We run a storage grid in which plastic totes stand in stacks under a lattice of rails.
We need battery-powered picking robots that run on the rails in both directions, fetch totes from the stacks and carry them to the picking ports.

1. 500 robots a year. Aim for €15,000 each, with no more than €80,000 of tooling in all.
2. Cells have a pitch of 761 x 561 mm. Robots must be able to work and pass on neighbouring cells.
3. Each rail lane is 36 mm wide between lips 6 mm high. Across a cell, lane centres lie 716 and 514 mm apart. The shaft below is 665 x 465 mm clear.
4. Totes measure 649 x 449 mm outside and 603 x 403 mm inside, and stack at 362 mm. Each long wall is 3 mm thick under the rim and has two slots, 45 mm wide, 130 mm either side of its middle, with the upper edge 13 mm under the rim. Totes stand up to 5 mm off centre.
5. A full tote weighs 35 kg. The lowest rim is 7.34 m below the lane; raise it from there within 7 s.
6. Travel at 3.5 m/s or more, and change direction within 0.6 s.
7. An emergency stop with a full tote ends within 4 m, to EN ISO 13849-1 PL d. A raised tote must not fall when power fails.
8. No more than 135 kg empty, and 1,250 mm above the lane.
9. Two hours' work on a charge; recharge within 40 minutes. Our stations give 54 V, 48 A through two sprung contacts, 124 mm apart and about 915 mm above the lane.
10. Station and service crane grip a 15 mm neck under a 23 mm head, on the robot's centre, from 947 mm above the lane. The crane lifts loaded robots.
11. Dry, fenced hall, 5 to 30 °C, with carton dust. One person must be able to change a battery with hand tools.

---

## What the grid leaves us

At the limits of the brief the loaded robot weighs 135 + 35 = 170 kg. Stopping from 3.5 m/s in 4 m takes 3.5²/(2 x 4) = 1.53 m/s², or 260 N at the rails. I aim at 120 kg empty, so the crane lifts 155 kg, or 1,520 N.

Neighbouring robots must pass, so the footprint is 754 x 554 mm, with 7 mm between robots. The tote has to hang inside that footprint, which leaves a thin shell round an open middle.

| Choice | Taken | Rejected, and why |
|---|---|---|
| Place of the tote | inside the body, over its own cell | beside the body: blocks a second cell |
| Change of direction | eight wheels, four of them on lifting carriers | swivelling wheels: caught between the lips |
| Wheel drive | motor inside each wheel | geared motor behind the wheel: enters the tote's space |
| Hoist line | four flat steel tapes | rope: about 25 turns side by side, and a separate cable for the gripper |
| Covers | vacuum-formed | injection-moulded: large moulds would use up the tooling money |

## A column over one cell

From the lane upward come the tote, the gripper with its underside at 440 mm, the hoist deck at 520, the electronics tub at 712 and the lid up to 886. Aerials end at 1,079 mm.

Four extruded posts carry two side plates, the folded deck and two lift plates. Dowels locate the plates, so no welded frame has to be machined afterwards.

## Wheels only 39 mm deep

The side plate's outer face is 237 mm from the middle and the cell's limit 280.5 mm. An outer-rotor motor fits in a wheel 160 mm across and 39 mm deep. The tyre is 34 mm wide, with 1 mm to each lip.

Four wheels drive at a time. The 260 N needs 260/4 x 0.08 = 5.2 N·m each; the motors give 7.5 peak and 3.5 rated. At 155 kg the peak brakes at 4 x 7.5/0.08/155 = 2.4 m/s², so 4 m/s ends in 3.3 m. Empty, at 120 kg, the same torque gives 3.1 m/s². On the shorter wheelbase of 394 mm the robot then tips with its centre of mass above 197 x 9.81/3.1 = 0.62 m, just under the hoist shafts. Where that centre lies with the body raised has to be worked out; if it is too high, the drives must limit the empty robot's braking.

## Lifting the robot on its narrow sides

Each narrow-side carrier moves 20 mm up or down from the position with all wheels on the rails. The idle wheels then clear the 6 mm lips by 14 mm; the frame's lower edges, 18 mm above the lane, clear them by 12 mm.

One central vertical screw per carrier would leave uneven wheel loads to tilt it. I lay the screw flat, with right- and left-hand threads. Its two nuts push 165 mm links down at 186 mm from the middle, close to the wheels at 197 mm.

- Load: 170 x 9.81/2 = 834 N a side. Shared evenly, each nut sees at most 417 x 113/120 = 393 N.
- Screw torque at 90% efficiency: 2 x 393 x 0.005/(2π x 0.9) = 0.7 N·m, against 1.2 rated from a 200 W servo through a 2:1 belt.
- Time: the nuts travel 44 mm at 25 rev/s x 5 mm = 125 mm/s, so 0.35 s plus acceleration.

A picked shim under one ball nut sets both nut blocks equally far out. Polyurethane rings round the screw take an overrun.

## Nearly eight metres of tape

The tapes are stainless strip, 20 x 0.1 mm. One motor winds all four through two belts and two drums, which costs less than four synchronised motors.

I allow 7 kg for the gripper. At a full coil of 52 mm radius, 42 x 9.81 x 0.052 = 21.4 N·m, against 23 rated. The spring brake holds 4 N·m x 10 = 40 N·m. At 1,800°/s the tape runs at 1.57 m/s.

Each tape carries 103 N, or 52 MPa. Bending over the 54 mm rollers adds 190,000 x 0.1/54 = 350 MPa. Acetal keepers hold a slack tape between its flanges, and a switch on each tape stops the hoist paying out.

## A gripper that its load keeps shut

Tapered pins centre the gripper in the tote. Eight hooks on two shafts swing outward into the slots. The tote bears inboard of the pivots and so presses the hooks shut against the tray. Self-locking worm motors turn the shafts. At the top, two sockets rise onto pins, so the gripper cannot swing during travel.

## Supply, leads and stopping

Two 48 V, 13 Ah packs hang on the wide sides. Twelve servo modules use the tub as their heat sink. The gripper gets 24 V through slip rings and two of the tapes, which also carry its data. Those tapes have about 6 ohm in all, so 0.5 A costs 3 V, and the 1.2 A peak 7 V. Carrier leads cross to the frame in free bends; a signal cable and a power loom cross the lid hinge.

Two stop loops feed a safety relay. The wheels brake under power, the hoist's and lifts' spring brakes close after 0.4 s, and torque goes off after 2 s.

The crane's pull goes from the pin through a 10 mm plate to both hooked lid walls. At its weakest section, through the two holes for the charge contacts' posts, the plate sees about 1,520/2 x 197/2,067 = 72 MPa.

## Materials and processes for 500 a year

| Pieces | Material | Process | What it asks of the shape |
|---|---|---|---|
| Posts | aluminium 6063-T6 | extruded, sawn, drilled | one constant section |
| Side, carrier and lift plates | aluminium 6061-T6 | laser, then bored or reamed | flat, 6 mm |
| Deck, tub, gripper tray | aluminium 5052-H32 | laser, folded | square bends, no closed corners |
| Lid | aluminium 5052-H32 | punched, embossed, folded | shallow raised pads |
| Battery trays and covers | aluminium 5052-H32 | pressed | sloped walls, rounded corners |
| Skirts, covers, docking plate | ABS V0 | vacuum-formed, routed | draft; four tools |
| Wheel hubs, rims, caps | aluminium 6061-T6 | turned | related seats in one chucking |
| Stub axles | 42CrMo4 | turned | all seats from one end |
| Tyres | TPU | moulded on the rim | mould parts at mid-tread |
| Lift links | S235 | laser, reamed, zinc | flat |
| Tote hooks, tape clamps | stainless 304 | laser; the clamp's mouth milled | flat blanks |
| Tape rollers, keepers, home sockets | acetal | turned | round |

Motors, gearboxes, rails, ball screws, belts, bearings, battery modules, servo modules, relays and sensors are bought.

## Building it and getting back in

The order is frame, hoist, lifts and carriers, wheels, gripper, tub, batteries, lid, covers. The hoist drive and the lift plates with their screws are built up on the bench. Each pack hangs on two unevenly spaced studs, so it fits one way up, and four screws hold it. The lid opens 60° on a gas spring. To change a hoist belt, the whole hoist drive comes out.

## Check against the brief

| Need | Verdict |
|---|---|
| Cost and tooling | not costed; formed covers, laser-cut plates and a single hoist motor serve it. Parts, forming and press tools, tyre mould and extrusion die have to be priced before release |
| Neighbouring cells | met: 7 mm between robots, 5 mm with both leaning on their lips |
| Lanes, lips, shaft | met: 1 mm a side in the lane and 12 mm over the lips. Shaft to be tested: 5.5 mm a side with the tote at the end of its play on the pins, less the robot's stopping error and the gripper's swing |
| Tote 5 mm off centre | to be tested: the pins catch 9 mm, which leaves 4 mm for the robot's stopping error and the gripper's swing |
| 35 kg | to be tested: 21.4 N·m against 23 rated leaves only 7% for losses in belts and rollers |
| Lowest rim, 7.34 m | met: 7.36 m with all eight wheels down; no margin if the body is raised |
| Raised within 7 s | 5 s plus acceleration; to be tested |
| 3.5 m/s | 4 m/s by motor speed; to be tested |
| Direction change in 0.6 s | to be tested |
| Stop within 4 m | 3.3 m calculated at 155 kg, 3.6 m at 170 kg, which leaves 0.37/4 = 0.09 s for relay and drives to react; that time and tyre grip are to be tested. Missed if all power is lost: an estimated 5 to 7 m; the cure stands below |
| PL d | to be assessed: category, failure rates and diagnostics, from the stop loops to the servo modules, whose only listed safety function is torque off. With one of four driving modules dead, the stop at 170 kg takes 3.6 x 4/3 = 4.8 m, so the wheel brakes must close on that fault too |
| Tote held without power | met when power fails: the spring brake holds 40 N·m against 21.4. Missed if a belt breaks: the brake acts through the belts, so one side drops. Each drum shaft needs its own spring brake and speed sensor, so that both drums stop when one falls out of step with the motor; brake size and room have to be worked out |
| 135 kg | 120 kg estimated without the drum and wheel brakes; to be weighed with them |
| 1,250 mm | met: 1,099 mm with the body raised |
| Two hours' work | 26 Ah at an assumed 10 A gives 2.6 h. Holding the drum and wheel brakes open may add 26/2 - 10 = 3 A at most; to be tested with them |
| Recharge in 40 min | 26 Ah/48 A = 33 min; to be tested |
| Station and crane | neck and contacts fit; lift to be proved at 1.5 times the crane's load, 2,500 N at the full 170 kg |
| Hall and dust | wheel motors sealed; tub temperature to be tested. The fan passes unfiltered air over the boards, so a dust filter has to be chosen and fitted for that test |
| Battery change | about 9 kg, four screws and a plug; reaching the plug on its short lead is to be tested |

Two hazards remain. The wheels have no friction brake, so a standing robot can be pushed, and one without power overruns its 4 m. Each wheel needs a spring brake that closes when power fails: a shoe on the tyre, as the motor fills the wheel and the tote's space begins behind it. Its room has to be worked out, and its torque, which must not tip the robot when added to the motors' own braking; the weight of wheel and drum brakes comes out of the 15 kg in hand. The gap below the upper covers closes to about 3 mm when a carrier rises, so nobody may be within reach while it runs; the fence and the lockable isolator see to that. Through a 25 mm vent a finger would reach the link pins, 11 mm behind the cover's face, so the vents are slots 4 mm wide, and the service screw has a 14 mm hole in front of its 13 mm head. The slots leave about half as much area open; the lift motors' temperature has to be tested with them.

I have yet to put the drum brakes with their speed sensors, the wheel brakes and the dust filter into the model that follows, and I won't release it until all are in.

design.py (build123d, millimetres) builds the pieces and their assembly, and ends with product, the parts list, where each made piece names the folder of its shop programs. Part 1 of 6:

FILE: design.py
"""Grid warehouse picking robot: eight hub-motor wheels, two lifting wheel carriers, a four-tape hoist and a tote gripper."""

import math
from collections import defaultdict, namedtuple
from functools import cache

from build123d import *


# Pieces on a face of the robot are drawn as seen from outside: u to the right, z up from the rail, d out from the middle.

# Frame
PLATE_T = 6
SILL_Z = 18  # lower edge of posts and plates
LEAD_IN = 3  # chamfer where the gripper enters the cavity
WALL_D = 237  # outside of side plates, hoist deck and tub
SEAT_D = 316  # the posts' face that carries rails and lift plates
POST_W, POST_DEEP, POST_LIP = 13, 38, (5, 4)
POST_SCREW_U = SEAT_D - 7
CORNER_D = WALL_D + POST_DEEP
SIDE_SCREW_Z, GUIDE_SCREW_Z, DECK_SCREW_Z, TUB_SCREW_Z = (40, 120, 200, 275), (340, 490), (560, 620, 670), (735, 775)
DOWEL_D, DOWEL_L, SIDE_DOWEL_Z, LIFT_DOWEL_Z, DATUM_PIN_Z = 5, 16, (80, 245), (500, 680), (210, 410)
POST_HEAD_SCREW = (22, 776)  # from the post's inner face, and from the rail
SIDE_TOP_Z, SIDE_EAR_U, SIDE_EAR_Z = 250, 258, 305
GUIDE_W, GUIDE_L = 50, 206
DECK_Z, DECK_T, DECK_R, DECK_TOP_Z = 520, 4, 5, 705
SHEET_T, SHEET_R = 2, 2
TUB_Z, HINGE_Z, TOP_Z, LID_GAP = 712, 796, 886, 0.5
LID_X, LID_Y, LID_CORNER_R, LID_TAB = 332, 239, 8, 26

# Wheels
TYRE_D, TREAD_W, WHEEL_W, RIM_D, RIM_FACE_D, CAP_D, PLUG_D = 160, 21, 39, 145, 138, 127, 37
LANE_W = 36  # the grid rail's lane between its lips, in which tyre and measuring wheel both run
AXLE_Z = TYRE_D / 2
SHIELD_HALF, SHIELD_TOP, SHIELD_CORNER, SHIELD_SCREWS = 86, 92, 34, (140, 110, 2, 2)  # about the axle
SHIELD_NOTCH, NOTCH_SCREWS, NOTCH_SCREW_Z = (28, 11), 48, 85  # over the motor's lead
SIDE_WHEEL_U, END_WHEEL_U = 204, 197
CAP_PCD = 116
SPIGOT_D, MOUNT_PCD, AXLE_D, AXLE_SEAT_D = 40, 60, 20, 25
STATOR_BORE, STATOR_D, ROTOR_D, CAP_PILOT_D = 74, 110, 122, 107
STACK_AT, STACK_L, BEARING_AT, BEARING_W, CAP_AT = 9, 18, 14, 9, 35  # from the plate
LEAD_R, LEAD_OUT_R, LEAD_OUT_H = 47, 108, 8.5  # where the lead leaves the hub, and the socket that ends it
HEADER_D, LEAD_PLUG_D = 12, 9  # the motor's header in the hub's flange
ODOMETER_D, ODOMETER_STEP, ODOMETER_AT = 66, 110, 25  # the measuring wheel stands one step inside a drive wheel
ODOMETER_PIVOT, SENSOR_SOCKET_H = (54, 15), 6.5  # from the wheel and from the plate
LASER_U, LASER_Z, LASER_PITCH = 78, 44, 25

# Wheel lift
RAIL_H, RAIL_W, RAIL_L, RAIL_PITCH, BLOCK_L, BLOCK_HOLES = 16, 15, 290, 40, 42, (20, 25)  # miniature profile rail 15
NUT_RAIL_L, NUT_CARRIAGE_L, NUT_CARRIAGE_HOLES = 270, 58.8, (25, 25)  # the same rail with long carriages
RAIL_U, RAIL_Z, BLOCK_SPAN, STOP_D = 254, 310, 190, 14
CARRIAGE_THREAD_L, CAPTIVE_WASHERS_T = 4, (0.7, 1.2)  # the washers keep each screw's tip 0.7 off its thread's floor
STROKE = 20  # each way from all eight wheels down
CARRIER_D = SEAT_D + RAIL_H + PLATE_T  # outside of the carrier plate
CARRIER_TOP_Z, LIFT_PLATE_Z, BAR_TOP_Z = 463, 488, 736
LIFT_D = SEAT_D + PLATE_T  # outside of the lift plate
GUARD_T, GUARD_LEG, BAR_W, BAR_T = 1.5, 17, 35, 15
BAR_SCREW_Z = (526, 612, 698)
LINK_L, LINK_T, LUG_U, LUG_Z, NUT_RAIL_Z, LUG_T = 165, 8, 186, 450, 570, 12.7
LINK_PIN_D, LINK_PIN_HEAD, LINK_GAP = 10, (14, 2), 1.2  # the gap takes the bush's flange
SCREW_Z, SCREW_H, SCREW_HALF, SCREW_LEAD = 606, 25, 137, 5
LIFT_MOTOR_U, LIFT_BRACKET_T, LIFT_PULLEY_U, LIFT_CENTRES, LIFT_MOTOR_PCD = 153, 10, 190, 71.4, 70
FIXED_SUPPORT_L, FLOATING_SUPPORT_L, SUPPORT_PITCH, SUPPORT_ROWS = 25, 20, 46, ((-6.5, 6.5), (0,))  # BK12 and BF12
BELT_GUARD_U, BELT_GUARD_L, BELT_GUARD_W, BELT_GUARD_H = 195, 32, 50, 49
NUT_IN, NUT_U, NUT_OUT = (LUG_U - math.sqrt(LINK_L**2 - (NUT_RAIL_Z - LUG_Z - rise) ** 2) for rise in (STROKE, 0, -STROKE))
NUT_BLOCK_W, BALL_NUT_L, NUT_RAIL_SPAN = 36, 30, 2 * (SCREW_Z - NUT_RAIL_Z)
NUT_SHIM, NUT_SHIM_T = (22, 30), 0.5  # DIN 988, under the left ball nut; picked so that both nut blocks stand equally far out
BUFFER_RING, INNER_BUFFER_L, OUTER_BUFFER_L = (20, 28), 10, 17  # round the screw, so that an overrun loads no link or pin
NUT_STOPS = ((INNER_BUFFER_L + NUT_SHIM_T) / 2 + BALL_NUT_L + NUT_BLOCK_W / 2, SCREW_HALF - OUTER_BUFFER_L - NUT_BLOCK_W / 2)
CARRIER_STOPS = sorted(NUT_RAIL_Z - LUG_Z - math.sqrt(LINK_L**2 - (LUG_U - u) ** 2) for u in NUT_STOPS)  # 2 beyond the stroke
TIE_PLATE_Z, TIE_PLATE_LIFT, TIE_PLATE_SCREWS = 500, 30, 62

# Hoist
HOIST_Z, SHAFT_X, SHAFT_D, SHAFT_L, HOIST_TRAVEL = 640, 184, 20, 454, 7800  # a belt passes between shaft and wall
TAPE_X, TAPE_Y, TAPE_W, SPOOL_D, COIL_D, SPOOL_FLANGE_D = 272, 180, 20, 96, 104, 116
SPOOL_L, SPOOL_MID = 40, 27  # from the hub's end
ROLLER_D, ROLLER_FLANGE_D, ROLLER_W, ROLLER_Z = 54, 64, 26, 562  # bends the 0.1 tape to 350 MPa
ROLLER_X = TAPE_X - ROLLER_D / 2
KEEPER_D, KEEPER_W, KEEPER_STEM_D, KEEPER_DIP = 22, 19, 15, 3  # a keeper's head dips between the flanges
SPOOL_KEEPER_ANGLES, ROLLER_KEEPER_ANGLES = (15, 125, 235), {-1: (0, 90), 1: (0,)}  # up from outward; the left tapes wrap a quarter of their rollers
SLACK_BODY, SLACK_AT, SLACK_AXIS_H, SLACK_STROKE, SLACK_SCREWS = (26, 18, 18), 28, 10, 5, (23, 26)  # outward from the tape
GEARBOX_Y, MOUNT_T, GEARBOX_PCD, HOIST_PULLEY_Y, BELT_STEP = 70, 12, 90, 86, 24
IDLER_D, IDLER_W, IDLER_DROP, IDLER_THROW = 60, 25, 24.5, 6  # the drop from the line of centres takes up three teeth of slack
RIB_H = 40  # of the motor mount where it meets the lift plates
KEY_W, KEY_SUNK, SPOOL_KEY, PULLEY_KEY = 6, 3.5, (167, 25), (116, 56)  # DIN 6885; middle and length
SLIP_RING_Y, MOTOR_REST_Y, BEARING_UNIT_PITCH = -90, -110, 71

# Gripper
GRIP_Z, GRIP_X, GRIP_Y, GRIP_H, GRIP_T, GRIP_R = 440, 326, 226, 30, 3, 4  # for a 649 x 449 tote
LATCH_Y, LATCH_Z, LATCH_HALF, LATCH_BLOCK_T, LATCH_SWING = 207.5, 466, 179, 8, 30
HOOK_X, HOOK_PAIR, HOOK_T, HOOK_THROAT, LATCH_D = 130, 30, 4, 8.5, 16
ANCHOR_L, ANCHOR_W, ANCHOR_H, BUFFER_H = 30, 40, 57.5, 20  # at home the anchors are drawn 0.5 into the buffers
ANCHOR_X = TAPE_X - PLATE_T - ANCHOR_L / 2
TOTE_OPENING, TOTE_PLAY, GUIDE_PIN_D, GUIDE_PIN_L, GUIDE_PIN_LAND = (603, 403), 2.5, 18, 40, 16  # of the 649 x 449 grid bin
GUIDE_PIN_AT = [(side - GUIDE_PIN_D) / 2 - TOTE_PLAY for side in TOTE_OPENING]
HOME_PINS = [(215, -130), (-215, 130)]  # two more guide pins hang from the deck and centre the raised gripper
HOME_SOCKET_D, HOME_SOCKET_H, HOME_SOCKET_PCD, HOME_BORE_L, HOME_PLAY = 36, 71, 26, 22, 0.3
TOTE_SENSOR_AT, TOP_SWITCH_AT = (311, 0, GRIP_Z + 0.5), (-198, -195, DECK_Z - 5)  # their faces
TOTE_SENSOR_L, PLUNGER_STROKE, TOP_SWITCH_L = 30, 5.5, 40

# Covers
COVER_T, UPPER_T, COVER_EDGE_R = 2.5, 2.7, 5  # what is left of a 3 mm sheet after a deep and a shallow draw
POCKET_W, POCKET_DEEP, POCKET_PITCH, POCKET_COUNT = 30, 4, (44.5, 43), (11, 4)
LOWER_D, LOWER_H, LOWER_TOP_Z, POCKETS_Z = 340.5, 34, 498, 383.5
UPPER_D, UPPER_H, UPPER_Z, UPPER_TOP_Z, VENTS_Z = 361.1, 13.6, 520, 746, 628
VENT_SLOT, VENT_STEP = (4, 25), 10.5  # three slots to a vent, too narrow for a finger
UPPER_SCREW_U, UPPER_SCREW_Z = 200, (541, 724)
SERVICE_SCREW_AT, SERVICE_SPACER_L = (-POCKET_PITCH[0], 539), 40  # its head shows in the upper cover's hole
SKIRT_D, SKIRT_H, SKIRT_U, SKIRT_TOP_Z = 251.5, 22, 300, 254
TONGUE_Z, TONGUE_SCREW_Z, CREASE_Z = 22, 42, (120, 178)
SKIRT_BOSS_AT = (160, 225)

# Batteries
BATTERY_Z, BATTERY_SIZE, PANEL_SIZE, PANEL_H, PANEL_T = 488, (603, 466), (564, 421), 12, 1.5
BATTERY_D = 264  # where tray and cover meet
BATTERY_BOSS_D = 14
HANGER_U, HANGER_Z, HANGER_D, HANGER_HOLE = (-142, 230), 672, 6, 10.5  # uneven, so that a pack hangs one way up only
HANGER_LIFT = (HANGER_HOLE - HANGER_D) / 2
TRAY_SIZE, TRAY_H, CELL_SCREWS, SOCKET_AT = (520, 404), 22, (500, 250), (90, 165)
BATTERY_EDGE_U, BATTERY_EDGE_Z, BATTERY_MOUNT_Z = 294, 224, 197
BATTERY_WINGS = [*((u, BATTERY_EDGE_Z) for u in (-205, -15, 175)), *((u, -BATTERY_EDGE_Z) for u in (-259, -132, 103, 233))]
BATTERY_WASHERS, LARGE_WASHER_T = [(u, -BATTERY_EDGE_Z) for u in (-110, -15, 80)], 1
BATTERY_SCREWS = [
    *((u, BATTERY_EDGE_Z) for u in (-273, -110, 80, 273)),
    *((u, -BATTERY_EDGE_Z) for u in (-BATTERY_EDGE_U, 273)),
    *((u, z) for u in (-BATTERY_EDGE_U, BATTERY_EDGE_U) for z in (-97, 0, 97)),
]

# Lid and its fittings
BLISTER_X, BLISTER_Z, BLISTER_SIZE, BLISTER_H = (-92, 68), 827, (68, 48), 3
LID_HOOKS = [(-1, -67, -87), (1, -67, -73), (1, 50, 57)]  # side in y, x of the pivot, x of the catch
LID_HOOK_Z, LID_HOOK_L, LID_HOOK_W, LID_HOOK_T, LID_HOOK_EYE, LID_HOOK_PIN = 831, 60, 28, 6, 36, 10
LOCK_PIN_AT, LOCK_PIN_D, LOCK_PIN_L, LOCK_PIN_EYE, LOCK_EAR_W = (20, -49), 5, 21, 8, 14  # from the hook's pivot
PIVOT_WASHER_T, CATCH_WASHER_T = 1.6, 4
STRUT_FOOT, STRUT_HEAD, STRUT_D, LID_SWING = (-164, 731), (82, 810), 266, 60
GUIDE_PULLEY_AT, PULL_RING_AT, TUB_SPARE_AT, TUB_RIVET_AT = (-5, 742), (67, 777), (107, 730), (34, 762)
CORD_GUIDE_T, CORD_SCREW_AT = 9, (10, -10)
LID_VENT, LID_VENT_Y, LID_VENT_Z = (34, 6), 125, 821  # two slots over the hinge
WALL_RIVETS_AT, TOP_RIVETS_AT, LID_KNOB_AT = [(-140, 874), (112, 829), (271, 829)], [(230, 216), (266, 216)], (-200, 807)
HINGE_L, HINGE_R, HINGE_LEAF_T, HINGE_RIVET_Z, HINGE_RIVET_Y = 420, 2.8, 1.2, 12, (-180, -60, 60, 180)
DOCK_W, DOCK_H, DOCK_HOLE_D, DOCK_SCREWS = 236, 27, 72, 150
DOCK_T, DOCK_LIFT = 2.7, 25  # formed from 3 mm sheet; its spacers
PAD_SIZE, PAD_X, PAD_SCREWS = (40, 130, 3), 62, 110  # the charge contacts
CHARGE_POST_Y, CHARGE_POST_D, CHARGE_POST_L, POST_GROMMET_D = -36, 12, 48, 20
PIN_PLATE_T, BACKING_SIZE, BACKING_EDGE, HOOK_BACKING_SIZE, HOOK_BACKING_EDGE = 10, (30, 30, 10), 6, (56, 30, 12), 8
WHIP_AT, FRONT_AERIAL_AT, REAR_AERIAL_AT = (-197, 150), (-262, -198), (266, 194)
STOP_AT, START_AT, ISOLATOR_AT, LAMP_AT = (-298, -188), (-307, -146), (-186, -188), (296, 170)
BEACON_AT, BEACON_SIZE, SLIDER_AT, SLIDER_SLOT = (179, -196), (119, 45, 31), (310, -130), 80
ISOLATOR_SCREWS, BEACON_SCREWS, SLIDER_SCREWS = 68, 96, 98
PANEL_HOLE_D = 22.3  # IEC 60947-5-1

# Boards: size, and pitch of their screws
BOARD_T, BOARD_R, BOARD_LIFT = 1.6, 3, 10
DRIVE_BOARD, DRIVE_SCREWS, DRIVE_X = (134, 330), (124, 107, 2, 4), 182
POWER_BOARD, POWER_SCREWS, POWER_AT = (190, 180), (90, 85, 3, 3), (0, -50)
PACK_FUSES, CHARGE_FUSES = ((52, -50), (-26, 50)), ((34, -70), (-44, 70))  # front pack, rear pack
CONTROL_BOARD, CONTROL_SCREWS, CONTROL_AT = (100, 140), (90, 130, 2, 2), (-170, 0)
GRIP_BOARD, GRIP_SCREWS = (90, 70), (80, 60, 2, 2)
DRIVE_PORTS = {"J1": (-54, 0), "J2": (16, -88), "J3": (16, -44), "J6": (16, 0), "J4": (16, 44), "J5": (16, 88), "J7": (-48, -130), "J8": (-32, -157)}
MODULE_SIZE, MODULE_SCREWS, MODULE_AMPS = (30, 35, 14), 24, {"J2": 10, "J3": 10, "J4": 10, "J5": 10, "J6": 20, "J7": 30}  # servo modules, by their ports
MODULE_AT = {ref: (-4 if ref == "J7" else -20, DRIVE_PORTS[ref][1]) for ref in MODULE_AMPS}
MODULE_PINS = [(x, y + pitch * k, d) for x, heavy in ((12, 3), (-12, 2)) for y, pitch, d, count in ((-14.6, 5.5, 2, heavy), (1.9, 2.54, 0.9, 6)) for k in range(count)]
POWER_PORTS = {"J1": (58, -70), "J2": (-20, 70), "J3": (-2, 33), "J4": (68, 20), "J5": (-68, 20), "J6": (12, 73), "J7": (-80, -62), "J8": (-30, -44), "J9": (80, -24), "J10": (-24, -78), "J11": (-2, -70), "J12": (-80, 70)}
CONTROL_PORTS = {"J1": (-39, -45), "J2": (-25, 59), "J3": (39, 45), "J4": (-4.5, -54), "J5": (44, -15), "J6": (44, -35)}
GRIP_PORTS = {"J1": (-24, -26), "J2": (17, 28), "J3": (17, -28), "J4": (39, 0)}
CONTACTOR_AT, FAN_AT, RESISTOR_AT = (-45, 85), (55, 90), (20, 200)
CONTACTOR_SCREWS, FAN_SCREWS, RESISTOR_SCREWS = 56, 71.5, 130
RELAY_AT, RELAY_SIZE, RELAY_TERMINAL_X, END_STOP_W = (10, -197), (99, 22.5, 104), 25, 6  # the safety relay
HAT_RAIL, HAT_RAIL_SCREWS = (35, 70, 7.5), 56  # top-hat rail to IEC 60715
RISER_U, CORNER_WAY_Y, END_WAY_X, BATTERY_WAY_Y = 279, 195, 272, 170  # cable ways
RISER_SLOT, RISER_SLOT_Z, GROMMET_D = (24, 72, 8), 636, 50
SENSOR_TIE, RISER_TIE, WHEEL_TIE, LOOP_TIE = (88, 140), (RISER_U, 275), (END_WHEEL_U, 270), (140, 345)
DECK_TIE_Z, POST_TIE_Z, LIFT_TIE, TIE_SPAN, TIE_MOUNT_H = 580, 425, (13, 630), 14, 5

# Standard sizes
PITCH = {3: 0.5, 4: 0.7, 5: 0.8, 6: 1, 8: 1.25, 16: 2}
FINE_PITCH = {8: 1, 22: 1.5}
CLEARANCE = {3: 3.4, 4: 4.5, 5: 5.5, 6: 6.6, 8: 9, 16: 17}
SUNK_HEAD = 2.24  # ISO 10642, times d
CLINCH_HOLE, CLINCH_SHANK = 5.4, 0.9  # self-clinching nut M4
SHOULDER_HOLE = 8.2  # close round the M8 of a hook's pivot or catch
Belt = namedtuple("Belt", "pitch width back land depth groove")
HTD3, HTD8 = Belt(3, 9, 0.8, 0.38, 1.15, 2.2), Belt(8, 20, 1.55, 0.69, 3.2, 5.8)
LIFT_TEETH, HOIST_TEETH = (20, 40), 30

X, Y, Z = Vector(1, 0, 0), Vector(0, 1, 0), Vector(0, 0, 1)
ON, UNDER = (Align.CENTER, Align.CENTER, Align.MIN), (Align.CENTER, Align.CENTER, Align.MAX)
BOTH = (-1, 1)


# ---------------------------------------------------------------- features

# kind: drill, ream, dowel, bore and recess (size is the diameter); clear, sunk, tap, fine and blind (size is the screw's)
Holes = namedtuple("Holes", "kind size points along depth")


def grid(pitch_x, pitch_y, nx=2, ny=2, at=(0, 0), z=0):
    return [(at[0] + (i - (nx - 1) / 2) * pitch_x, at[1] + (j - (ny - 1) / 2) * pitch_y, z) for i in range(nx) for j in range(ny)]


def bolt_circle(pcd, count, start=0, at=(0, 0), z=0):
    turns = [math.radians(start + 360 * k / count) for k in range(count)]
    return [(at[0] + pcd / 2 * math.cos(a), at[1] + pcd / 2 * math.sin(a), z) for a in turns]


def tap_drill(size, depth):
    """Diameter and depth of the hole that a blind thread is cut in."""
    return round(size - PITCH[size], 1), depth + 3 * PITCH[size]


def ream_drill(size, depth):
    """Diameter and depth of the hole that a dowel's blind seat is reamed in."""
    return size - 0.3, depth + 2


BLIND_DRILLS = {"blind": tap_drill, "dowel": ream_drill}


@cache
def hole_shape(kind, size, depth):
    d = CLEARANCE[size] if kind in ("clear", "sunk") else size
    mouth = [(SUNK_HEAD * size, 0), (d, (SUNK_HEAD * size - d) / 2)] if kind == "sunk" else [(d, 0)]
    floor = [(0, depth)]
    if kind in BLIND_DRILLS:
        core, deep = BLIND_DRILLS[kind](size, depth)
        floor = [(core, depth), (core, deep), (0, deep)]
    with BuildPart() as hole:
        turn([(0, 0), *mouth, (d, depth), *floor])
    return hole.part


def drill(*patterns):
    """Cuts patterns of holes into the part that is being built."""
    add([Plane(at, z_dir=holes.along) * hole_shape(holes.kind, holes.size, holes.depth) for holes in patterns for at in holes.points], mode=Mode.SUBTRACT)


def chamfered(profile):
    """The corners (r, z) of a turned profile, given as (diameter, z) or (diameter, z, chamfer)."""
    corners, points = [], [Vector(p[0] / 2, p[1]) for p in profile]
    for k, point in enumerate(points):
        ends = [point + (points[(k + step) % len(points)] - point).normalized() * profile[k][2] for step in BOTH] if len(profile[k]) > 2 else [point]
        corners += [(end.X, end.Y) for end in ends]
    return corners


def turn(profile):
    """Revolves a turned profile about z, into the part that is being built."""
    with BuildSketch(Plane.XZ) as section:
        Polygon(*chamfered(profile), align=None)
    revolve(section.sketch, Axis.Z)


def rounded(corners, plane=Plane.XY):
    """The sketch of a polygon, given counter-clockwise as (x, y) or (x, y, radius)."""
    with BuildSketch(plane) as outline:
        Polygon(*(corner[:2] for corner in corners), align=None)
        for x, y, radius in (corner for corner in corners if len(corner) > 2):
            fillet(outline.vertices().sort_by_distance((x, y, 0))[0], radius)
    return outline.sketch


def window(points, width, height, radius, depth, plane=Plane.XY):
    """Cuts windows with round corners from a plane, to both sides."""
    with BuildSketch(plane) as openings:
        with Locations(*(point[:2] for point in points)):
            RectangleRounded(width, height, radius)
    extrude(openings.sketch, depth, both=True, mode=Mode.SUBTRACT)


def flange(middle, length, out, up, t, r, height):
    """Adds a square bend and its wall to a sheet's edge, whose middle lies on the outside of the bend."""
    with BuildSketch(Plane(middle, x_dir=out, z_dir=out.cross(up))) as section:
        with Locations((0, r + t)):
            Circle(r + t)
            Circle(r, mode=Mode.SUBTRACT)
        Rectangle(r + t, r + t, align=Align.MIN, mode=Mode.INTERSECT)
        with Locations((r, r + t)):
            Rectangle(t, height - r - t, align=Align.MIN)
    extrude(section.sketch, length / 2, both=True)


def folded_tray(half_x, half_y, height, t, r):
    """Adds a floor with four walls and open, relieved corners."""
    x, y = half_x - r - t, half_y - r - t
    Box(2 * x, 2 * y, t, align=ON)
    for s in BOTH:
        flange((s * x, 0, 0), 2 * y - t, X * s, Z, t, r, height)
        flange((0, s * y, 0), 2 * x - t, Y * s, Z, t, r, height)


def lead_in(y, inward, length):
    """Chamfers the edge at y of a plate's inner face."""
    corners = [(y - inward, -1), (y + inward * (LEAD_IN + 1), -1), (y - inward, LEAD_IN + 1)]
    extrude(rounded(corners[::inward], Plane.YZ), length / 2, both=True, mode=Mode.SUBTRACT)


def tie_holes(places, across):
    """Two holes at each place and at its mirror image, with a bridge between them for a cable tie."""
    return Holes("drill", 6, [Vector(side * u, z) + across * (s * TIE_SPAN / 2) for u, z in places for side in BOTH for s in BOTH], Z, PLATE_T)


# ---------------------------------------------------------------- covers


def tongued_outline(wheel_u, arch_r, half, bottom, top, corner_r, inset, height):
    """The outline of a cover whose tongue reaches down between two wheel arches."""
    u, z = wheel_u - arch_r - inset, AXLE_Z + arch_r + inset
    right = [(u, bottom + inset, 18 - inset), (u, z, arch_r + inset), (half - inset, z, corner_r - inset), (half - inset, top - inset, corner_r - inset)]
    return rounded(right + [(-x, y, r) for x, y, r in reversed(right)], Plane.XY.offset(height))


def tongued_form(wheel_u, rim, face, height, inset, below):
    """The solid shape of such a cover. Rim and face: arch radius, half width, bottom, top, corner radius."""
    levels = (-below, height + 1)
    with BuildPart() as form:
        loft([tongued_outline(wheel_u, *(a + (b - a) * z / height for a, b in zip(rim, face)), inset, z) for z in levels], ruled=True)
        high, low = height - inset, height - inset - POCKET_DEEP
        crease = rounded([(0, low), (CREASE_Z[0], low, 40), (CREASE_Z[1], high, 40), (TOP_Z, high), (TOP_Z, 2 * height), (0, 2 * height)], Plane.YZ)
        extrude(crease, LID_X, both=True, mode=Mode.SUBTRACT)
        front = form.faces().filter_by(lambda f: f.normal_at().Z > 0.98)
        fillet([e for e in front.edges() if sum(e.is_same(other) for f in front for other in f.edges()) == 1], COVER_EDGE_R - inset)
    return form.part


def skirt_form(inset=0, below=0):
    return tongued_form(SIDE_WHEEL_U, (90, SKIRT_U, TONGUE_Z, SKIRT_TOP_Z, 22), (92, SKIRT_U - 2, TONGUE_Z + 2, SKIRT_TOP_Z - 2, 20), SKIRT_H, inset, below)


def lower_cover_form(inset=0, below=0):
    with BuildPart() as form:
        add(tongued_form(END_WHEEL_U, (87, CORNER_D, TONGUE_Z - 2, LOWER_TOP_Z + 1, 36), (90, 259, TONGUE_Z + 1, LOWER_TOP_Z - 2, 20), LOWER_H, inset, below))
        with BuildSketch(Plane((0, POCKETS_Z, LOWER_H - inset), X, -Z)):
            with GridLocations(*POCKET_PITCH, *POCKET_COUNT):
                RectangleRounded(POCKET_W + inset / 2, POCKET_W + inset / 2, 7 + inset / 4)
        extrude(amount=POCKET_DEEP, taper=50, mode=Mode.SUBTRACT)
    return form.part


def drafted_form(size, at, corner_r, height, draft, inset, below):
    """The solid shape of a plain cover, by its size at the rim."""
    grow = 2 * (below * math.tan(math.radians(draft)) - inset / math.cos(math.radians(draft)))
    with BuildPart() as form:
        with BuildSketch(Plane.XY.offset(-below)):
            with Locations(at):
                RectangleRounded(size[0] + grow, size[1] + grow, corner_r + grow / 2)
        extrude(amount=height + below - inset, taper=draft)
        fillet(form.edges().group_by(Axis.Z)[-1], 8 - inset)
    return form.part


def upper_cover_form(inset=0, below=0):
    return drafted_form((2 * CORNER_D, UPPER_TOP_Z - UPPER_Z), (0, (UPPER_Z + UPPER_TOP_Z) / 2), 34, UPPER_H, 12, inset, below)


def dock_form(inset=0, below=0):
    return drafted_form((DOCK_W, DOCK_W), (0, 0), 32, DOCK_H, 40, inset, below)


# Routed openings: places, width, height, corner radius, depth from the rim
Opening = namedtuple("Opening", "points width height radius depth")
NOTCH_W = ODOMETER_D + 10
SKIRT_NOTCH = Opening([(ODOMETER_STEP - SIDE_WHEEL_U - 15, ODOMETER_D / 2 - 10)], NOTCH_W + 30, NOTCH_W + 18, 34, SKIRT_H)
LOWER_NOTCH = SKIRT_NOTCH._replace(points=[(ODOMETER_STEP - END_WHEEL_U - 15, ODOMETER_D / 2 - 10)], depth=LOWER_H)
LOWER_OPENINGS = [Opening([(0, LOWER_TOP_Z - 1.5)], 470, 15, 5, 24), Opening([(LASER_U, TONGUE_Z)], 22, 15, 5, 10)]  # for the links, and the laser's beam
VENTS = [slot for vent in grid(*POCKET_PITCH, *POCKET_COUNT, at=(0, VENTS_Z)) for slot in grid(VENT_STEP, 0, 3, 1, vent)]
UPPER_OPENINGS = [Opening(VENTS, *VENT_SLOT, 1.5, UPPER_H)]
SKIRT_HOLES = Holes("clear", 4, [(0, TONGUE_SCREW_Z, SKIRT_H - POCKET_DEEP)], -Z, COVER_T)
POCKET_SCREWS = [(column * POCKET_PITCH[0], POCKETS_Z + row * POCKET_PITCH[1]) for column, row in ((-5, 1.5), (5, 1.5), (0, 0.5), (-5, -1.5), (0, -1.5), (5, -1.5))]
LOWER_HOLES = Holes("clear", 4, [(u, z, LOWER_H - POCKET_DEEP) for u, z in (*POCKET_SCREWS, (0, TONGUE_SCREW_Z))], -Z, COVER_T)
UPPER_HOLES = Holes("clear", 4, [(s * UPPER_SCREW_U, z, UPPER_H) for s in BOTH for z in UPPER_SCREW_Z], -Z, UPPER_T)
SERVICE_HOLE = Holes("drill", 14, [(*SERVICE_SCREW_AT, UPPER_H)], -Z, UPPER_T)  # the screw's 13 mm head lies close behind it and keeps fingers out


@cache
def formed_shell(form, wall):
    with BuildPart() as shell:
        add(form())
        add(form(wall, 1), mode=Mode.SUBTRACT)
    return shell.part


def formed_cover(form, openings, holes, *more):
    with BuildPart() as cover:
        add(formed_shell(form, holes.depth))
        for opening in openings:
            window(*opening)
        drill(holes, *more)
    return cover.part


def make_front_skirt():
    return formed_cover(skirt_form, [SKIRT_NOTCH], SKIRT_HOLES)


def make_rear_skirt():
    return formed_cover(skirt_form, [], SKIRT_HOLES)


def make_left_lower_cover():
    return formed_cover(lower_cover_form, [*LOWER_OPENINGS, LOWER_NOTCH], LOWER_HOLES)


def make_right_lower_cover():
    return formed_cover(lower_cover_form, LOWER_OPENINGS, LOWER_HOLES)


def make_upper_cover():
    return formed_cover(upper_cover_form, UPPER_OPENINGS, UPPER_HOLES, SERVICE_HOLE)


CHARGE_POSTS = grid(2 * PAD_X, 0, 2, 1, (0, CHARGE_POST_Y), DOCK_H)
DOCK_HOLES = {
    "pin": Holes("drill", DOCK_HOLE_D, [(0, 0, DOCK_H)], -Z, DOCK_T),
    "posts": Holes("drill", CHARGE_POST_D + 0.5, CHARGE_POSTS, -Z, DOCK_T),
    "screws": Holes("clear", 4, grid(DOCK_SCREWS, DOCK_SCREWS, z=DOCK_H), -Z, DOCK_T),
    "pads": Holes("clear", 4, grid(2 * PAD_X, PAD_SCREWS, z=DOCK_H), -Z, DOCK_T),
}
PAD_HOLES = {"plate": Holes("sunk", 4, grid(0, PAD_SCREWS, 1, 2, z=PAD_SIZE[2]), -Z, PAD_SIZE[2]), "post": Holes("sunk", 4, [(0, CHARGE_POST_Y, PAD_SIZE[2])], -Z, PAD_SIZE[2])}
CHARGE_POST_HOLES = {"pad": Holes("blind", 4, [(0, 0, 0)], -Z, 11), "lug": Holes("blind", 5, [(0, 0, -CHARGE_POST_L)], Z, 14)}


def make_docking_plate():
    """Insulates the two charge pads from each other and from the lid."""
    with BuildPart() as plate:
        add(formed_shell(dock_form, DOCK_T))
        drill(*DOCK_HOLES.values())
    return plate.part


def make_charge_pad():
    """The charge station holds the lifting pin and presses its sprung contacts on two of these."""
    with BuildPart() as pad:
        Box(*PAD_SIZE, align=ON)
        drill(*PAD_HOLES.values())
    return pad.part


def make_charge_post():
    """Leads a pad's current down through the lid"""
    with BuildPart() as post:
        Cylinder(CHARGE_POST_D / 2, CHARGE_POST_L, align=UNDER)
        drill(*CHARGE_POST_HOLES.values())
    return post.part


SKIRT_BOSS_D, SKIRT_BOSS_L = 20, SKIRT_D + SKIRT_H - COVER_T - WALL_D
SKIRT_BOSS_HOLES = Holes("blind", 5, [(0, 0, 0)], Z, 12)


def make_skirt_boss():
    with BuildPart() as boss:
        Cylinder(SKIRT_BOSS_D / 2, SKIRT_BOSS_L, align=ON)
        drill(SKIRT_BOSS_HOLES)
    return boss.part


# ---------------------------------------------------------------- pressed pans

# size at the foot, height, wall slope, radius in plan, inside radius at the crown and at the flange, thickness
Pan = namedtuple("Pan", "size height slope corner crown foot t")
BATTERY_COVER_PAN = Pan(PANEL_SIZE, PANEL_H, 10, 8, 3, 3, PANEL_T)
BATTERY_TRAY_PAN = Pan(TRAY_SIZE, TRAY_H, 5, 30, 6, 6, SHEET_T)


def pan_form(pan, inset, brim):
    """What lies under a pan's outside (inset 0) or inside (inset t), on a slab of the size brim."""
    level = pan.t - inset
    shrink = inset / math.cos(math.radians(pan.slope)) + level * math.tan(math.radians(pan.slope))
    with BuildPart() as form:
        with BuildSketch(Plane.XY.offset(level)):
            RectangleRounded(pan.size[0] - 2 * shrink, pan.size[1] - 2 * shrink, pan.corner - shrink)
        extrude(amount=pan.height - inset - level, taper=pan.slope)
        fillet(form.edges().group_by(Axis.Z)[-1], pan.crown + pan.t - inset)
        with Locations((0, 0, level)):
            Box(*brim, 20, align=UNDER)
        fillet(form.faces().filter_by(Plane.XY).sort_by(Axis.Z)[1].inner_wires()[0].edges(), pan.foot + inset)
    return form.part


BATTERY_MOUNTS = grid(2 * BATTERY_EDGE_U, 2 * BATTERY_MOUNT_Z)
BATTERY_COVER_HOLES = {
    "tray": Holes("clear", 4, [(u, z, PANEL_T) for u, z in BATTERY_SCREWS], -Z, PANEL_T),
    "washers": Holes("clear", 4, [(u, z, PANEL_T) for u, z in BATTERY_WASHERS], -Z, PANEL_T),
    "wings": Holes("clear", 4, [(u, z, PANEL_T) for u, z in BATTERY_WINGS], -Z, PANEL_T),
    "mount": Holes("clear", 4, [(u, z, PANEL_T) for u, z, _ in BATTERY_MOUNTS], -Z, PANEL_T),
}
# The tray is drawn from behind, so its x runs against u.
BATTERY_TRAY_HOLES = {
    "cover": Holes("drill", CLINCH_HOLE, [(-u, z, SHEET_T) for u, z in BATTERY_SCREWS + BATTERY_WASHERS + BATTERY_WINGS], -Z, SHEET_T),
    "hangers": Holes("drill", HANGER_HOLE, [(-u, HANGER_Z - HANGER_LIFT - BATTERY_Z, TRAY_H) for u in HANGER_U], -Z, SHEET_T),
    "mount": Holes("clear", 4, [(u, z, SHEET_T) for u, z, _ in BATTERY_MOUNTS], -Z, SHEET_T),
    "cells": Holes("clear", 5, grid(CELL_SCREWS[0] - 20, CELL_SCREWS[1], at=(0, -20), z=TRAY_H), -Z, SHEET_T),
    "socket": Holes("drill", 30, [(-SOCKET_AT[0], SOCKET_AT[1], TRAY_H)], -Z, SHEET_T),
}


def pressed_pan(pan, brim, holes):
    with BuildPart() as part:
        add(pan_form(pan, 0, brim))
        add(pan_form(pan, pan.t, [side + 2 for side in brim]), mode=Mode.SUBTRACT)
        drill(*holes.values())
    return part.part


def make_battery_cover():
    return pressed_pan(BATTERY_COVER_PAN, BATTERY_SIZE, BATTERY_COVER_HOLES)


def make_battery_tray():
    return pressed_pan(BATTERY_TRAY_PAN, BATTERY_SIZE, BATTERY_TRAY_HOLES)


BATTERY_BOSS_L = BATTERY_D - SHEET_T - WALL_D
BATTERY_BOSS_HOLES = [Holes("drill", 3.3, [(0, 0, 0)], Z, BATTERY_BOSS_L), Holes("blind", 4, [(0, 0, 0)], Z, 10), Holes("blind", 4, [(0, 0, BATTERY_BOSS_L)], -Z, 10)]


def make_battery_boss():
    with BuildPart() as boss:
        Cylinder(BATTERY_BOSS_D / 2, BATTERY_BOSS_L, align=ON)
        drill(*BATTERY_BOSS_HOLES)
    return boss.part


# ---------------------------------------------------------------- lid and tub

LID_Z = TOP_Z - SHEET_T  # the lid's origin lies on its ceiling
LID_H = TOP_Z - HINGE_Z - LID_GAP
BLISTER_D = LID_Y + BLISTER_H
LID_CATCHES = [(side, catch, LID_HOOK_Z - math.sqrt(LID_HOOK_L**2 - (catch - pivot) ** 2)) for side, pivot, catch in LID_HOOKS]
LID_HOOK_PLANES = [
    Plane((x, s * (BLISTER_D + PIVOT_WASHER_T), LID_HOOK_Z), Vector(x - catch_x, 0, LID_HOOK_Z - catch_z).cross(Y * s), Y * s)
    for (s, x, _), (_, catch_x, catch_z) in zip(LID_HOOKS, LID_CATCHES)
]
LOCK_PINS = [plane.from_local_coords((*LOCK_PIN_AT, LID_HOOK_T)) for plane in LID_HOOK_PLANES]


def deck_holes(kind, size, points):
    return Holes(kind, size, [(*point[:2], SHEET_T) for point in points], -Z, SHEET_T)


def wall_holes(kind, size, points, side, d, t=SHEET_T, floor=0):
    """Holes at (x, z) in a wall whose outside lies at y = side * d."""
    return Holes(kind, size, [(x, side * d, z - floor) for x, z in points], Y * -side, t)


LID_HOLES = {
    "buttons": deck_holes("drill", PANEL_HOLE_D, [STOP_AT, START_AT, LAMP_AT, BEACON_AT]),
    "aerials": deck_holes("clear", 6, [WHIP_AT, FRONT_AERIAL_AT, REAR_AERIAL_AT]),  # SMA bulkheads
    "isolator": deck_holes("drill", 50, [ISOLATOR_AT]),
    "isolator screws": deck_holes("drill", CLINCH_HOLE, grid(ISOLATOR_SCREWS, ISOLATOR_SCREWS, at=ISOLATOR_AT)),
    "beacon": deck_holes("clear", 4, grid(BEACON_SCREWS, 0, 2, 1, BEACON_AT)),
    "slider": deck_holes("clear", 4, grid(0, SLIDER_SCREWS, 1, 2, SLIDER_AT)),
    "pin": deck_holes("clear", 16, [(0, 0)]),
    "dock": deck_holes("clear", 4, grid(DOCK_SCREWS, DOCK_SCREWS)),
    "charge posts": deck_holes("drill", POST_GROMMET_D, CHARGE_POSTS),
    "top rivets": deck_holes("drill", 4.2, TOP_RIVETS_AT),
    "wall rivets": wall_holes("drill", 4.2, WALL_RIVETS_AT, -1, LID_Y, floor=LID_Z),
    "knob": Holes("clear", 4, [(LID_X, LID_KNOB_AT[0], LID_KNOB_AT[1] - LID_Z)], -X, SHEET_T),
    "board": deck_holes("drill", 4.2, grid(*CONTROL_SCREWS, CONTROL_AT)),
    "hinge": Holes("drill", 4.2, [(-LID_X, y, HINGE_Z + HINGE_RIVET_Z - LID_Z) for y in HINGE_RIVET_Y], X, SHEET_T),
    "strut": wall_holes("clear", 6, [STRUT_HEAD, (LID_HOOKS[2][1], LID_HOOK_Z)], -1, BLISTER_D, floor=LID_Z),
    **{f"hooks {s}": wall_holes("drill", SHOULDER_HOLE, [(x, LID_HOOK_Z) for side, x, _ in LID_HOOKS if side == s], s, BLISTER_D, floor=LID_Z) for s in BOTH},
}


def make_lid():
    bend, corner = SHEET_T + SHEET_R, SHEET_T + LID_CORNER_R
    with BuildPart() as lid:
        with BuildSketch():
            RectangleRounded(2 * (LID_X - bend), 2 * (LID_Y - bend), corner - bend)
            with Locations(SLIDER_AT):
                SlotOverall(SLIDER_SLOT, 6, rotation=90, mode=Mode.SUBTRACT)
        extrude(amount=SHEET_T)
        for s in BOTH:
            flange((s * (LID_X - bend), 0, SHEET_T), 2 * (LID_Y - LID_TAB) - 1, X * s, -Z, SHEET_T, SHEET_R, LID_H)
            flange((0, s * (LID_Y - bend), SHEET_T), 2 * (LID_X - corner), Y * s, -Z, SHEET_T, SHEET_R, LID_H)
            for e in BOTH:  # the long walls wrap round the corners
                flange((e * (LID_X - corner), s * LID_Y, SHEET_T - (LID_H + bend + 3) / 2), LID_H - bend - 3, X * e, Y * -s, SHEET_T, LID_CORNER_R, LID_TAB)
            for d, mode in ((LID_Y, Mode.ADD), (LID_Y - SHEET_T, Mode.SUBTRACT)):  # blisters under the hooks
                with BuildSketch(*(Plane((x, s * d, BLISTER_Z - LID_Z), X, Y * s) for x in BLISTER_X)):
                    RectangleRounded(*(side + 2 * BLISTER_H for side in BLISTER_SIZE), 8 + BLISTER_H)
                extrude(amount=BLISTER_H, taper=45, mode=mode)
        with BuildSketch(Plane.YZ.offset(-LID_X)):
            with Locations(*grid(2 * LID_VENT_Y, 0, 2, 1, (0, LID_VENT_Z - LID_Z))):
                SlotOverall(*LID_VENT)
        extrude(amount=SHEET_T, mode=Mode.SUBTRACT)
        drill(*LID_HOLES.values())
    return lid.part


GROMMETS = [*grid(2 * RISER_U, 2 * CORNER_WAY_Y), *grid(2 * END_WAY_X, 0, 2, 1), *((s * SOCKET_AT[0], -s * BATTERY_WAY_Y, 0) for s in BOTH)]
TUB_HOLES = {
    "grommets": deck_holes("drill", GROMMET_D, GROMMETS),
    "boards": deck_holes("drill", 4.2, [*grid(*POWER_SCREWS, POWER_AT), *(p for s in BOTH for p in grid(*DRIVE_SCREWS, (s * DRIVE_X, 0)))]),
    "modules": deck_holes("clear", 3, [p for s in BOTH for x, y in MODULE_AT.values() for p in grid(0, MODULE_SCREWS, 1, 2, (s * (DRIVE_X + x), s * y))]),
    "relay": deck_holes("drill", CLINCH_HOLE, grid(0, HAT_RAIL_SCREWS, 1, 2, RELAY_AT)),
    "fan duct": deck_holes("drill", 76, [FAN_AT]),
    "fan": deck_holes("drill", CLINCH_HOLE, grid(FAN_SCREWS, FAN_SCREWS, at=FAN_AT)),
    "contactor": deck_holes("drill", CLINCH_HOLE, grid(CONTACTOR_SCREWS, 0, 2, 1, CONTACTOR_AT)),
    "resistor": deck_holes("drill", CLINCH_HOLE, grid(RESISTOR_SCREWS, 0, 2, 1, RESISTOR_AT)),
    "hinge": Holes("drill", 4.2, [(-LID_X, y, HINGE_Z - HINGE_RIVET_Z - TUB_Z) for y in HINGE_RIVET_Y], X, SHEET_T),
    "spare": wall_holes("clear", 6, [TUB_SPARE_AT], -1, WALL_D, floor=TUB_Z),
    "rivet": wall_holes("drill", 4.2, [TUB_RIVET_AT], -1, WALL_D, floor=TUB_Z),
    "strut": wall_holes("clear", 6, [STRUT_FOOT, PULL_RING_AT], -1, WALL_D, floor=TUB_Z),
    **{f"posts {s}": wall_holes("clear", 5, [(e * POST_SCREW_U, z) for e in BOTH for z in TUB_SCREW_Z], s, WALL_D, floor=TUB_Z) for s in BOTH},
    **{f"guide {s}": wall_holes("clear", 6, [GUIDE_PULLEY_AT], s, WALL_D, floor=TUB_Z) for s in BOTH},
    **{f"catches {s}": wall_holes("drill", SHOULDER_HOLE, [(x, z) for side, x, z in LID_CATCHES if side == s], s, WALL_D, floor=TUB_Z) for s in BOTH},
    **{f"lock pins {s}": wall_holes("drill", LOCK_PIN_D + 0.3, [(at.X, at.Z) for at in LOCK_PINS if at.Y * s > 0], s, WALL_D, floor=TUB_Z) for s in BOTH},
    **{f"cover {s}": Holes("drill", CLINCH_HOLE, [(s * LID_X, e * UPPER_SCREW_U, UPPER_SCREW_Z[1] - TUB_Z) for e in BOTH], X * -s, SHEET_T) for s in BOTH},
}


def make_tub():
    with BuildPart() as tub:
        folded_tray(LID_X, WALL_D, HINGE_Z - LID_GAP - TUB_Z, SHEET_T, SHEET_R)
        with BuildSketch(Plane.YZ):  # vents in both end walls
            with Locations(*((s * y, z - TUB_Z) for s in BOTH for y, z in ((78, 768), (110, 761), (140, 761), (170, 761)))):
                SlotOverall(20, 7)
            with Locations(*((s * 140, 749 - TUB_Z) for s in BOTH)):
                SlotOverall(78, 4)
        extrude(amount=LID_X, both=True, mode=Mode.SUBTRACT)
        drill(*TUB_HOLES.values())
    return tub.part


def make_lid_hook():
    """Hangs from its pivot at the origin; its mouth opens toward -x, and a pin through its ear and the tub's wall locks it shut."""
    with BuildPart() as hook:
        with BuildSketch():
            SlotCenterPoint((0, -LID_HOOK_L / 2), (0, 0), LID_HOOK_W)
            SlotCenterPoint((LOCK_PIN_AT[0] / 2, LOCK_PIN_AT[1]), LOCK_PIN_AT, LOCK_EAR_W)
            with Locations((0, -LID_HOOK_L)):
                Circle(LID_HOOK_EYE / 2)
            Circle(LID_HOOK_PIN / 2 + 0.1, mode=Mode.SUBTRACT)
            with Locations(LOCK_PIN_AT):
                Circle(LOCK_PIN_D / 2 + 0.5, mode=Mode.SUBTRACT)
            SlotArc(Edge.make_circle(LID_HOOK_L, start_angle=245, end_angle=270), LID_HOOK_PIN + 0.3, mode=Mode.SUBTRACT)
        extrude(amount=LID_HOOK_T)
    return hook.part


CORD_GUIDE_PROFILE = [(6.6, 0), (40, 0, 0.5), (40, 3), (34, 3), (34, 6), (40, 6), (40, CORD_GUIDE_T, 0.5), (6.6, CORD_GUIDE_T)]
CORD_GUIDE_HOLES = Holes("tap", 3, [(*CORD_SCREW_AT, CORD_GUIDE_T)], -Z, CORD_GUIDE_T)
LIFTING_PIN_PROFILE = [(0, -32), (16, -32, 1.5), (16, -4), (13, -4), (13, 0), (24, 0, 0.5), (24, 61, 0.5), (15, 61), (15, 89), (23, 89), (23, 94), (17, 105), (6, 114), (0, 114)]
PIN_PLATE_HOLES = [
    Holes("tap", 4, grid(DOCK_SCREWS, DOCK_SCREWS, z=PIN_PLATE_T), -Z, PIN_PLATE_T),
    Holes("clear", 16, [(0, 0, PIN_PLATE_T)], -Z, PIN_PLATE_T),
    Holes("drill", POST_GROMMET_D + 8, [(x, y, PIN_PLATE_T) for x, y, _ in CHARGE_POSTS], -Z, PIN_PLATE_T),
]
BACKING_HOLES, HOOK_BACKING_HOLES = Holes("tap", 6, [(0, 0, 0)], Z, BACKING_SIZE[2]), Holes("tap", 8, [(0, 0, 0)], Z, HOOK_BACKING_SIZE[2])


def make_cord_guide():
    """Its groove takes the loop of a lock pin's lanyard."""
    with BuildPart() as guide:
        turn(CORD_GUIDE_PROFILE)
        drill(CORD_GUIDE_HOLES)
    return guide.part


def make_lifting_pin():
    with BuildPart() as pin:
        turn(LIFTING_PIN_PROFILE)
    return pin.part


def make_pin_plate():
    """Carries the lifting pin's pull across the lid to the two hooked walls"""
    wide, end = DOCK_SCREWS / 2 + 15, LID_Y - 6
    right = [(50, -end, 8), (wide, -100, 20), (wide, 100, 20), (50, end, 8)]
    with BuildPart() as plate:
        extrude(rounded(right + [(-x, y, r) for x, y, r in reversed(right)]), PIN_PLATE_T)
        drill(*PIN_PLATE_HOLES)
    return plate.part


def backing(size, edge, thread):
    """The nut of a pivot, catch or ball stud, which spreads its moment over the thin wall"""
    with BuildPart() as plate:
        with Locations((size[0] / 2 - edge, 0)):
            Box(*size, align=ON)
        drill(thread)
    return plate.part


def make_backing_plate():
    return backing(BACKING_SIZE, BACKING_EDGE, BACKING_HOLES)


def make_hook_backing():
    return backing(HOOK_BACKING_SIZE, HOOK_BACKING_EDGE, HOOK_BACKING_HOLES)


# ---------------------------------------------------------------- frame

# A post's origin is the edge between its rail seat (x = 0) and its inner face (y = 0); hand -1 is its mirror image.
POST_SECTION = [(-POST_W, 0), (0, 0), (0, POST_DEEP - POST_LIP[1]), (POST_LIP[0], POST_DEEP - POST_LIP[1]), (POST_LIP[0], POST_DEEP), (-POST_W, POST_DEEP)]
RAIL_HOLE_COUNT = 7
STOP_Z = [RAIL_Z + s * (RAIL_L + STOP_D + 1) / 2 for s in BOTH]  # they keep the carriages on their rail while the links are out

def post_holes(hand):
    """The left post carries the master rail, which lies against two datum pins."""
    x, y = POST_SCREW_U - SEAT_D, hand * (RAIL_U - WALL_D)
    return {
        "walls": Holes("blind", 5, [(x, 0, z) for z in SIDE_SCREW_Z + GUIDE_SCREW_Z + DECK_SCREW_Z + TUB_SCREW_Z], Y * hand, 14),
        "side dowels": Holes("dowel", DOWEL_D, [(x, 0, z) for z in SIDE_DOWEL_Z], Y * hand, DOWEL_L - PLATE_T + 1),
        "rail": Holes("blind", 3, [(0, y, z) for _, z, _ in grid(0, RAIL_PITCH, 1, RAIL_HOLE_COUNT, (0, RAIL_Z))], -X, 8),
        "stops": Holes("tap", 5, [(0, y, z) for z in STOP_Z], -X, POST_W),
        "head": Holes("tap", 5, [(0, hand * POST_HEAD_SCREW[0], POST_HEAD_SCREW[1])], -X, POST_W),
        "bar": Holes("tap", 6, [(0, y, z) for z in BAR_SCREW_Z], -X, POST_W),
        "lift dowels": Holes("ream", DOWEL_D, [(0, y, z) for z in LIFT_DOWEL_Z], -X, POST_W),
        **({"datum": Holes("ream", DOWEL_D, [(0, y - (RAIL_W + DOWEL_D) / 2, z) for z in DATUM_PIN_Z], -X, POST_W)} if hand > 0 else {}),
    }


def corner_post(hand):
    with BuildPart() as post:
        extrude(rounded(POST_SECTION, Plane.XY.offset(SILL_Z)), HINGE_Z + LID_GAP - SILL_Z)
        if hand < 0:
            mirror(about=Plane.XZ, mode=Mode.REPLACE)
        drill(*post_holes(hand).values())
    return post.part


def make_left_post():
    return corner_post(1)


def make_right_post():
    return corner_post(-1)


def plate_holes(kind, size, points):
    """Holes through a plate from its outer face."""
    return Holes(kind, size, [(*point[:2], PLATE_T) for point in points], -Z, PLATE_T)


def back_holes(kind, size, points):
    """Holes through a plate from its inner face."""
    return Holes(kind, size, [(*point[:2], 0) for point in points], Z, PLATE_T)


def wheel_plate_holes(wheel_u):
    axles = [(s * wheel_u, AXLE_Z) for s in BOTH]
    return {
        "seats": back_holes("bore", SPIGOT_D, axles),  # 40 H7
        "wheels": back_holes("sunk", 6, [p for axle in axles for p in bolt_circle(MOUNT_PCD, 4, 45, axle)]),
        "encoder": back_holes("sunk", 6, [(ODOMETER_STEP - wheel_u + ODOMETER_PIVOT[0], ODOMETER_D / 2 + ODOMETER_PIVOT[1])]),
        "laser": back_holes("tap", 3, grid(0, LASER_PITCH, 1, 2, (LASER_U + 6, LASER_Z))),
    }


def lead_slots(wheel_u):
    """The wheels' lead ducts lie in these, and clock the hubs."""
    window([(s * wheel_u, AXLE_Z + (LEAD_R + LEAD_OUT_R) / 2 - 2) for s in BOTH], 11, LEAD_OUT_R - LEAD_R + 12, 3, PLATE_T)


SHIELD_HOLES = deck_holes("clear", 4, grid(*SHIELD_SCREWS, (0, 4)) + grid(NOTCH_SCREWS, 0, 2, 1, (0, NOTCH_SCREW_Z)))
SIDE_PLATE_HOLES = {
    **wheel_plate_holes(SIDE_WHEEL_U),
    "shields": back_holes("tap", 4, [(s * SIDE_WHEEL_U + u, AXLE_Z + z) for s in BOTH for u, z, _ in SHIELD_HOLES.points]),
    "dowels": back_holes("ream", DOWEL_D, [(s * POST_SCREW_U, z) for s in BOTH for z in SIDE_DOWEL_Z]),
    "posts": back_holes("sunk", 5, [(s * POST_SCREW_U, z) for s in BOTH for z in SIDE_SCREW_Z]),
    "bosses": back_holes("sunk", 5, [(s * SKIRT_BOSS_AT[0], SKIRT_BOSS_AT[1]) for s in BOTH]),
    "battery": back_holes("sunk", 4, [(s * BATTERY_EDGE_U, BATTERY_Z - BATTERY_MOUNT_Z) for s in BOTH]),
    "standoffs": back_holes("tap", 4, [(0, TONGUE_SCREW_Z)]),
}


def make_side_plate():
    right = [(SEAT_D + 2, SILL_Z, 3), (SEAT_D + 2, SIDE_EAR_Z, 3), (SIDE_EAR_U, SIDE_EAR_Z, 6), (SIDE_EAR_U - 20, SIDE_TOP_Z, 10)]
    with BuildPart() as plate:
        extrude(rounded(right + [(-u, z, r) for u, z, r in reversed(right)]), PLATE_T)
        window([(0, 155)], 120, 110, 25, PLATE_T)
        lead_slots(SIDE_WHEEL_U)
        lead_in(SILL_Z, 1, 2 * LID_X)
        drill(*SIDE_PLATE_HOLES.values(), tie_holes([SENSOR_TIE, RISER_TIE], X))
    return plate.part


def make_wheel_shield():
    """Fills the gap behind a side wheel's tyre, and is open below to let dirt out."""
    right = [(SHIELD_HALF, SILL_Z - AXLE_Z), (SHIELD_HALF, SHIELD_TOP - SHIELD_CORNER, 10), (SHIELD_HALF - SHIELD_CORNER, SHIELD_TOP, 10)]
    with BuildPart() as shield:
        with BuildSketch() as outline:
            add(rounded(right + [(-u, *rest) for u, *rest in reversed(right)]))
            Circle(RIM_D / 2 + 1, mode=Mode.SUBTRACT)
            fillet(outline.vertices().group_by(Axis.Y)[0], 1.5)
        extrude(amount=SHEET_T)
        window([(0, SHIELD_TOP)], SHIELD_NOTCH[0], 2 * SHIELD_NOTCH[1], 3, SHEET_T)
        drill(SHIELD_HOLES)
    return shield.part


GUIDE_HOLES = back_holes("sunk", 5, grid(0, GUIDE_SCREW_Z[1] - GUIDE_SCREW_Z[0], 1, 2, (GUIDE_W / 2 - 6.8, 0)))


def make_cavity_guide():
    """A sliding strip for gripper and tote, which also closes the cable riser"""
    with BuildPart() as guide:
        Box(GUIDE_W, GUIDE_L, PLATE_T, align=ON)
        for s in BOTH:
            lead_in(s * GUIDE_L / 2, -s, GUIDE_W)
        drill(GUIDE_HOLES)
    return guide.part


def floor_holes(kind, size, points, t):
    return Holes(kind, size, [(*point[:2], 0) for point in points], Z, t)


def keeper_places(x, z, flange_d, angles):
    """Round the spools or rollers at both ends of a deck's wall."""
    return [(e * u, height) for e in BOTH for angle in angles[e] for u, height, _ in bolt_circle(flange_d + KEEPER_D - 2 * KEEPER_DIP, 1, angle, (x, z))]


MOUNT_SCREW_X, REST_SCREW_X, SLIP_BRACKET_W, SLIP_BRACKET_FOOT = (-275, -165, -55, 55, 165, 275), (-10, 10), 44, 24
SPOOL_KEEPERS = keeper_places(SHAFT_X, HOIST_Z, SPOOL_FLANGE_D, dict.fromkeys(BOTH, SPOOL_KEEPER_ANGLES))
ROLLER_KEEPERS = keeper_places(ROLLER_X, ROLLER_Z, ROLLER_FLANGE_D, ROLLER_KEEPER_ANGLES)
HOIST_DECK_HOLES = {
    "mount": floor_holes("clear", 6, [(x, GEARBOX_Y + MOUNT_T / 2) for x in MOUNT_SCREW_X], DECK_T),
    "rest": floor_holes("clear", 6, [(x, MOTOR_REST_Y) for x in REST_SCREW_X], DECK_T),
    "buffers": floor_holes("clear", 6, grid(2 * ANCHOR_X - 8, 2 * TAPE_Y), DECK_T),
    "switch": floor_holes("fine", 8, [TOP_SWITCH_AT], DECK_T),
    "home pins": floor_holes("clear", 8, HOME_PINS, DECK_T),
    "slack switches": floor_holes("tap", 3, [p for at in grid(2 * (TAPE_X + SLACK_SCREWS[0]), 2 * TAPE_Y) for p in grid(0, SLACK_SCREWS[1], 1, 2, at)], DECK_T),
    **{f"keepers {s}": wall_holes("sunk", 4, SPOOL_KEEPERS + ROLLER_KEEPERS, s, WALL_D, DECK_T, DECK_Z) for s in BOTH},
    "brackets": floor_holes("tap", 4, [p for s in BOTH for p in grid(24, 0, 2, 1, (s * SHAFT_X, SLIP_RING_Y + 16))], DECK_T),
    **{f"hangers {s}": wall_holes("drill", 5.2, [(-s * u, HANGER_Z) for u in HANGER_U], s, WALL_D, DECK_T, DECK_Z) for s in BOTH},
    **{
        f"{name} {s}": wall_holes(kind, size, [(e * x, z) for e in BOTH for x, z in points], s, WALL_D, DECK_T, DECK_Z)
        for s in BOTH
        for name, kind, size, points in (
            ("posts", "clear", 5, [(POST_SCREW_U, z) for z in DECK_SCREW_Z]),
            ("bearings", "clear", 8, [(SHAFT_X + e * BEARING_UNIT_PITCH / 2, HOIST_Z) for e in BOTH]),
            ("rollers", "clear", 8, [(ROLLER_X, ROLLER_Z)]),
            ("battery", "clear", 4, [(BATTERY_EDGE_U, BATTERY_Z + BATTERY_MOUNT_Z)]),
            ("ties", "drill", 6, [(RISER_U + e * TIE_SPAN / 2, DECK_TIE_Z) for e in BOTH]),
        )
    },
}
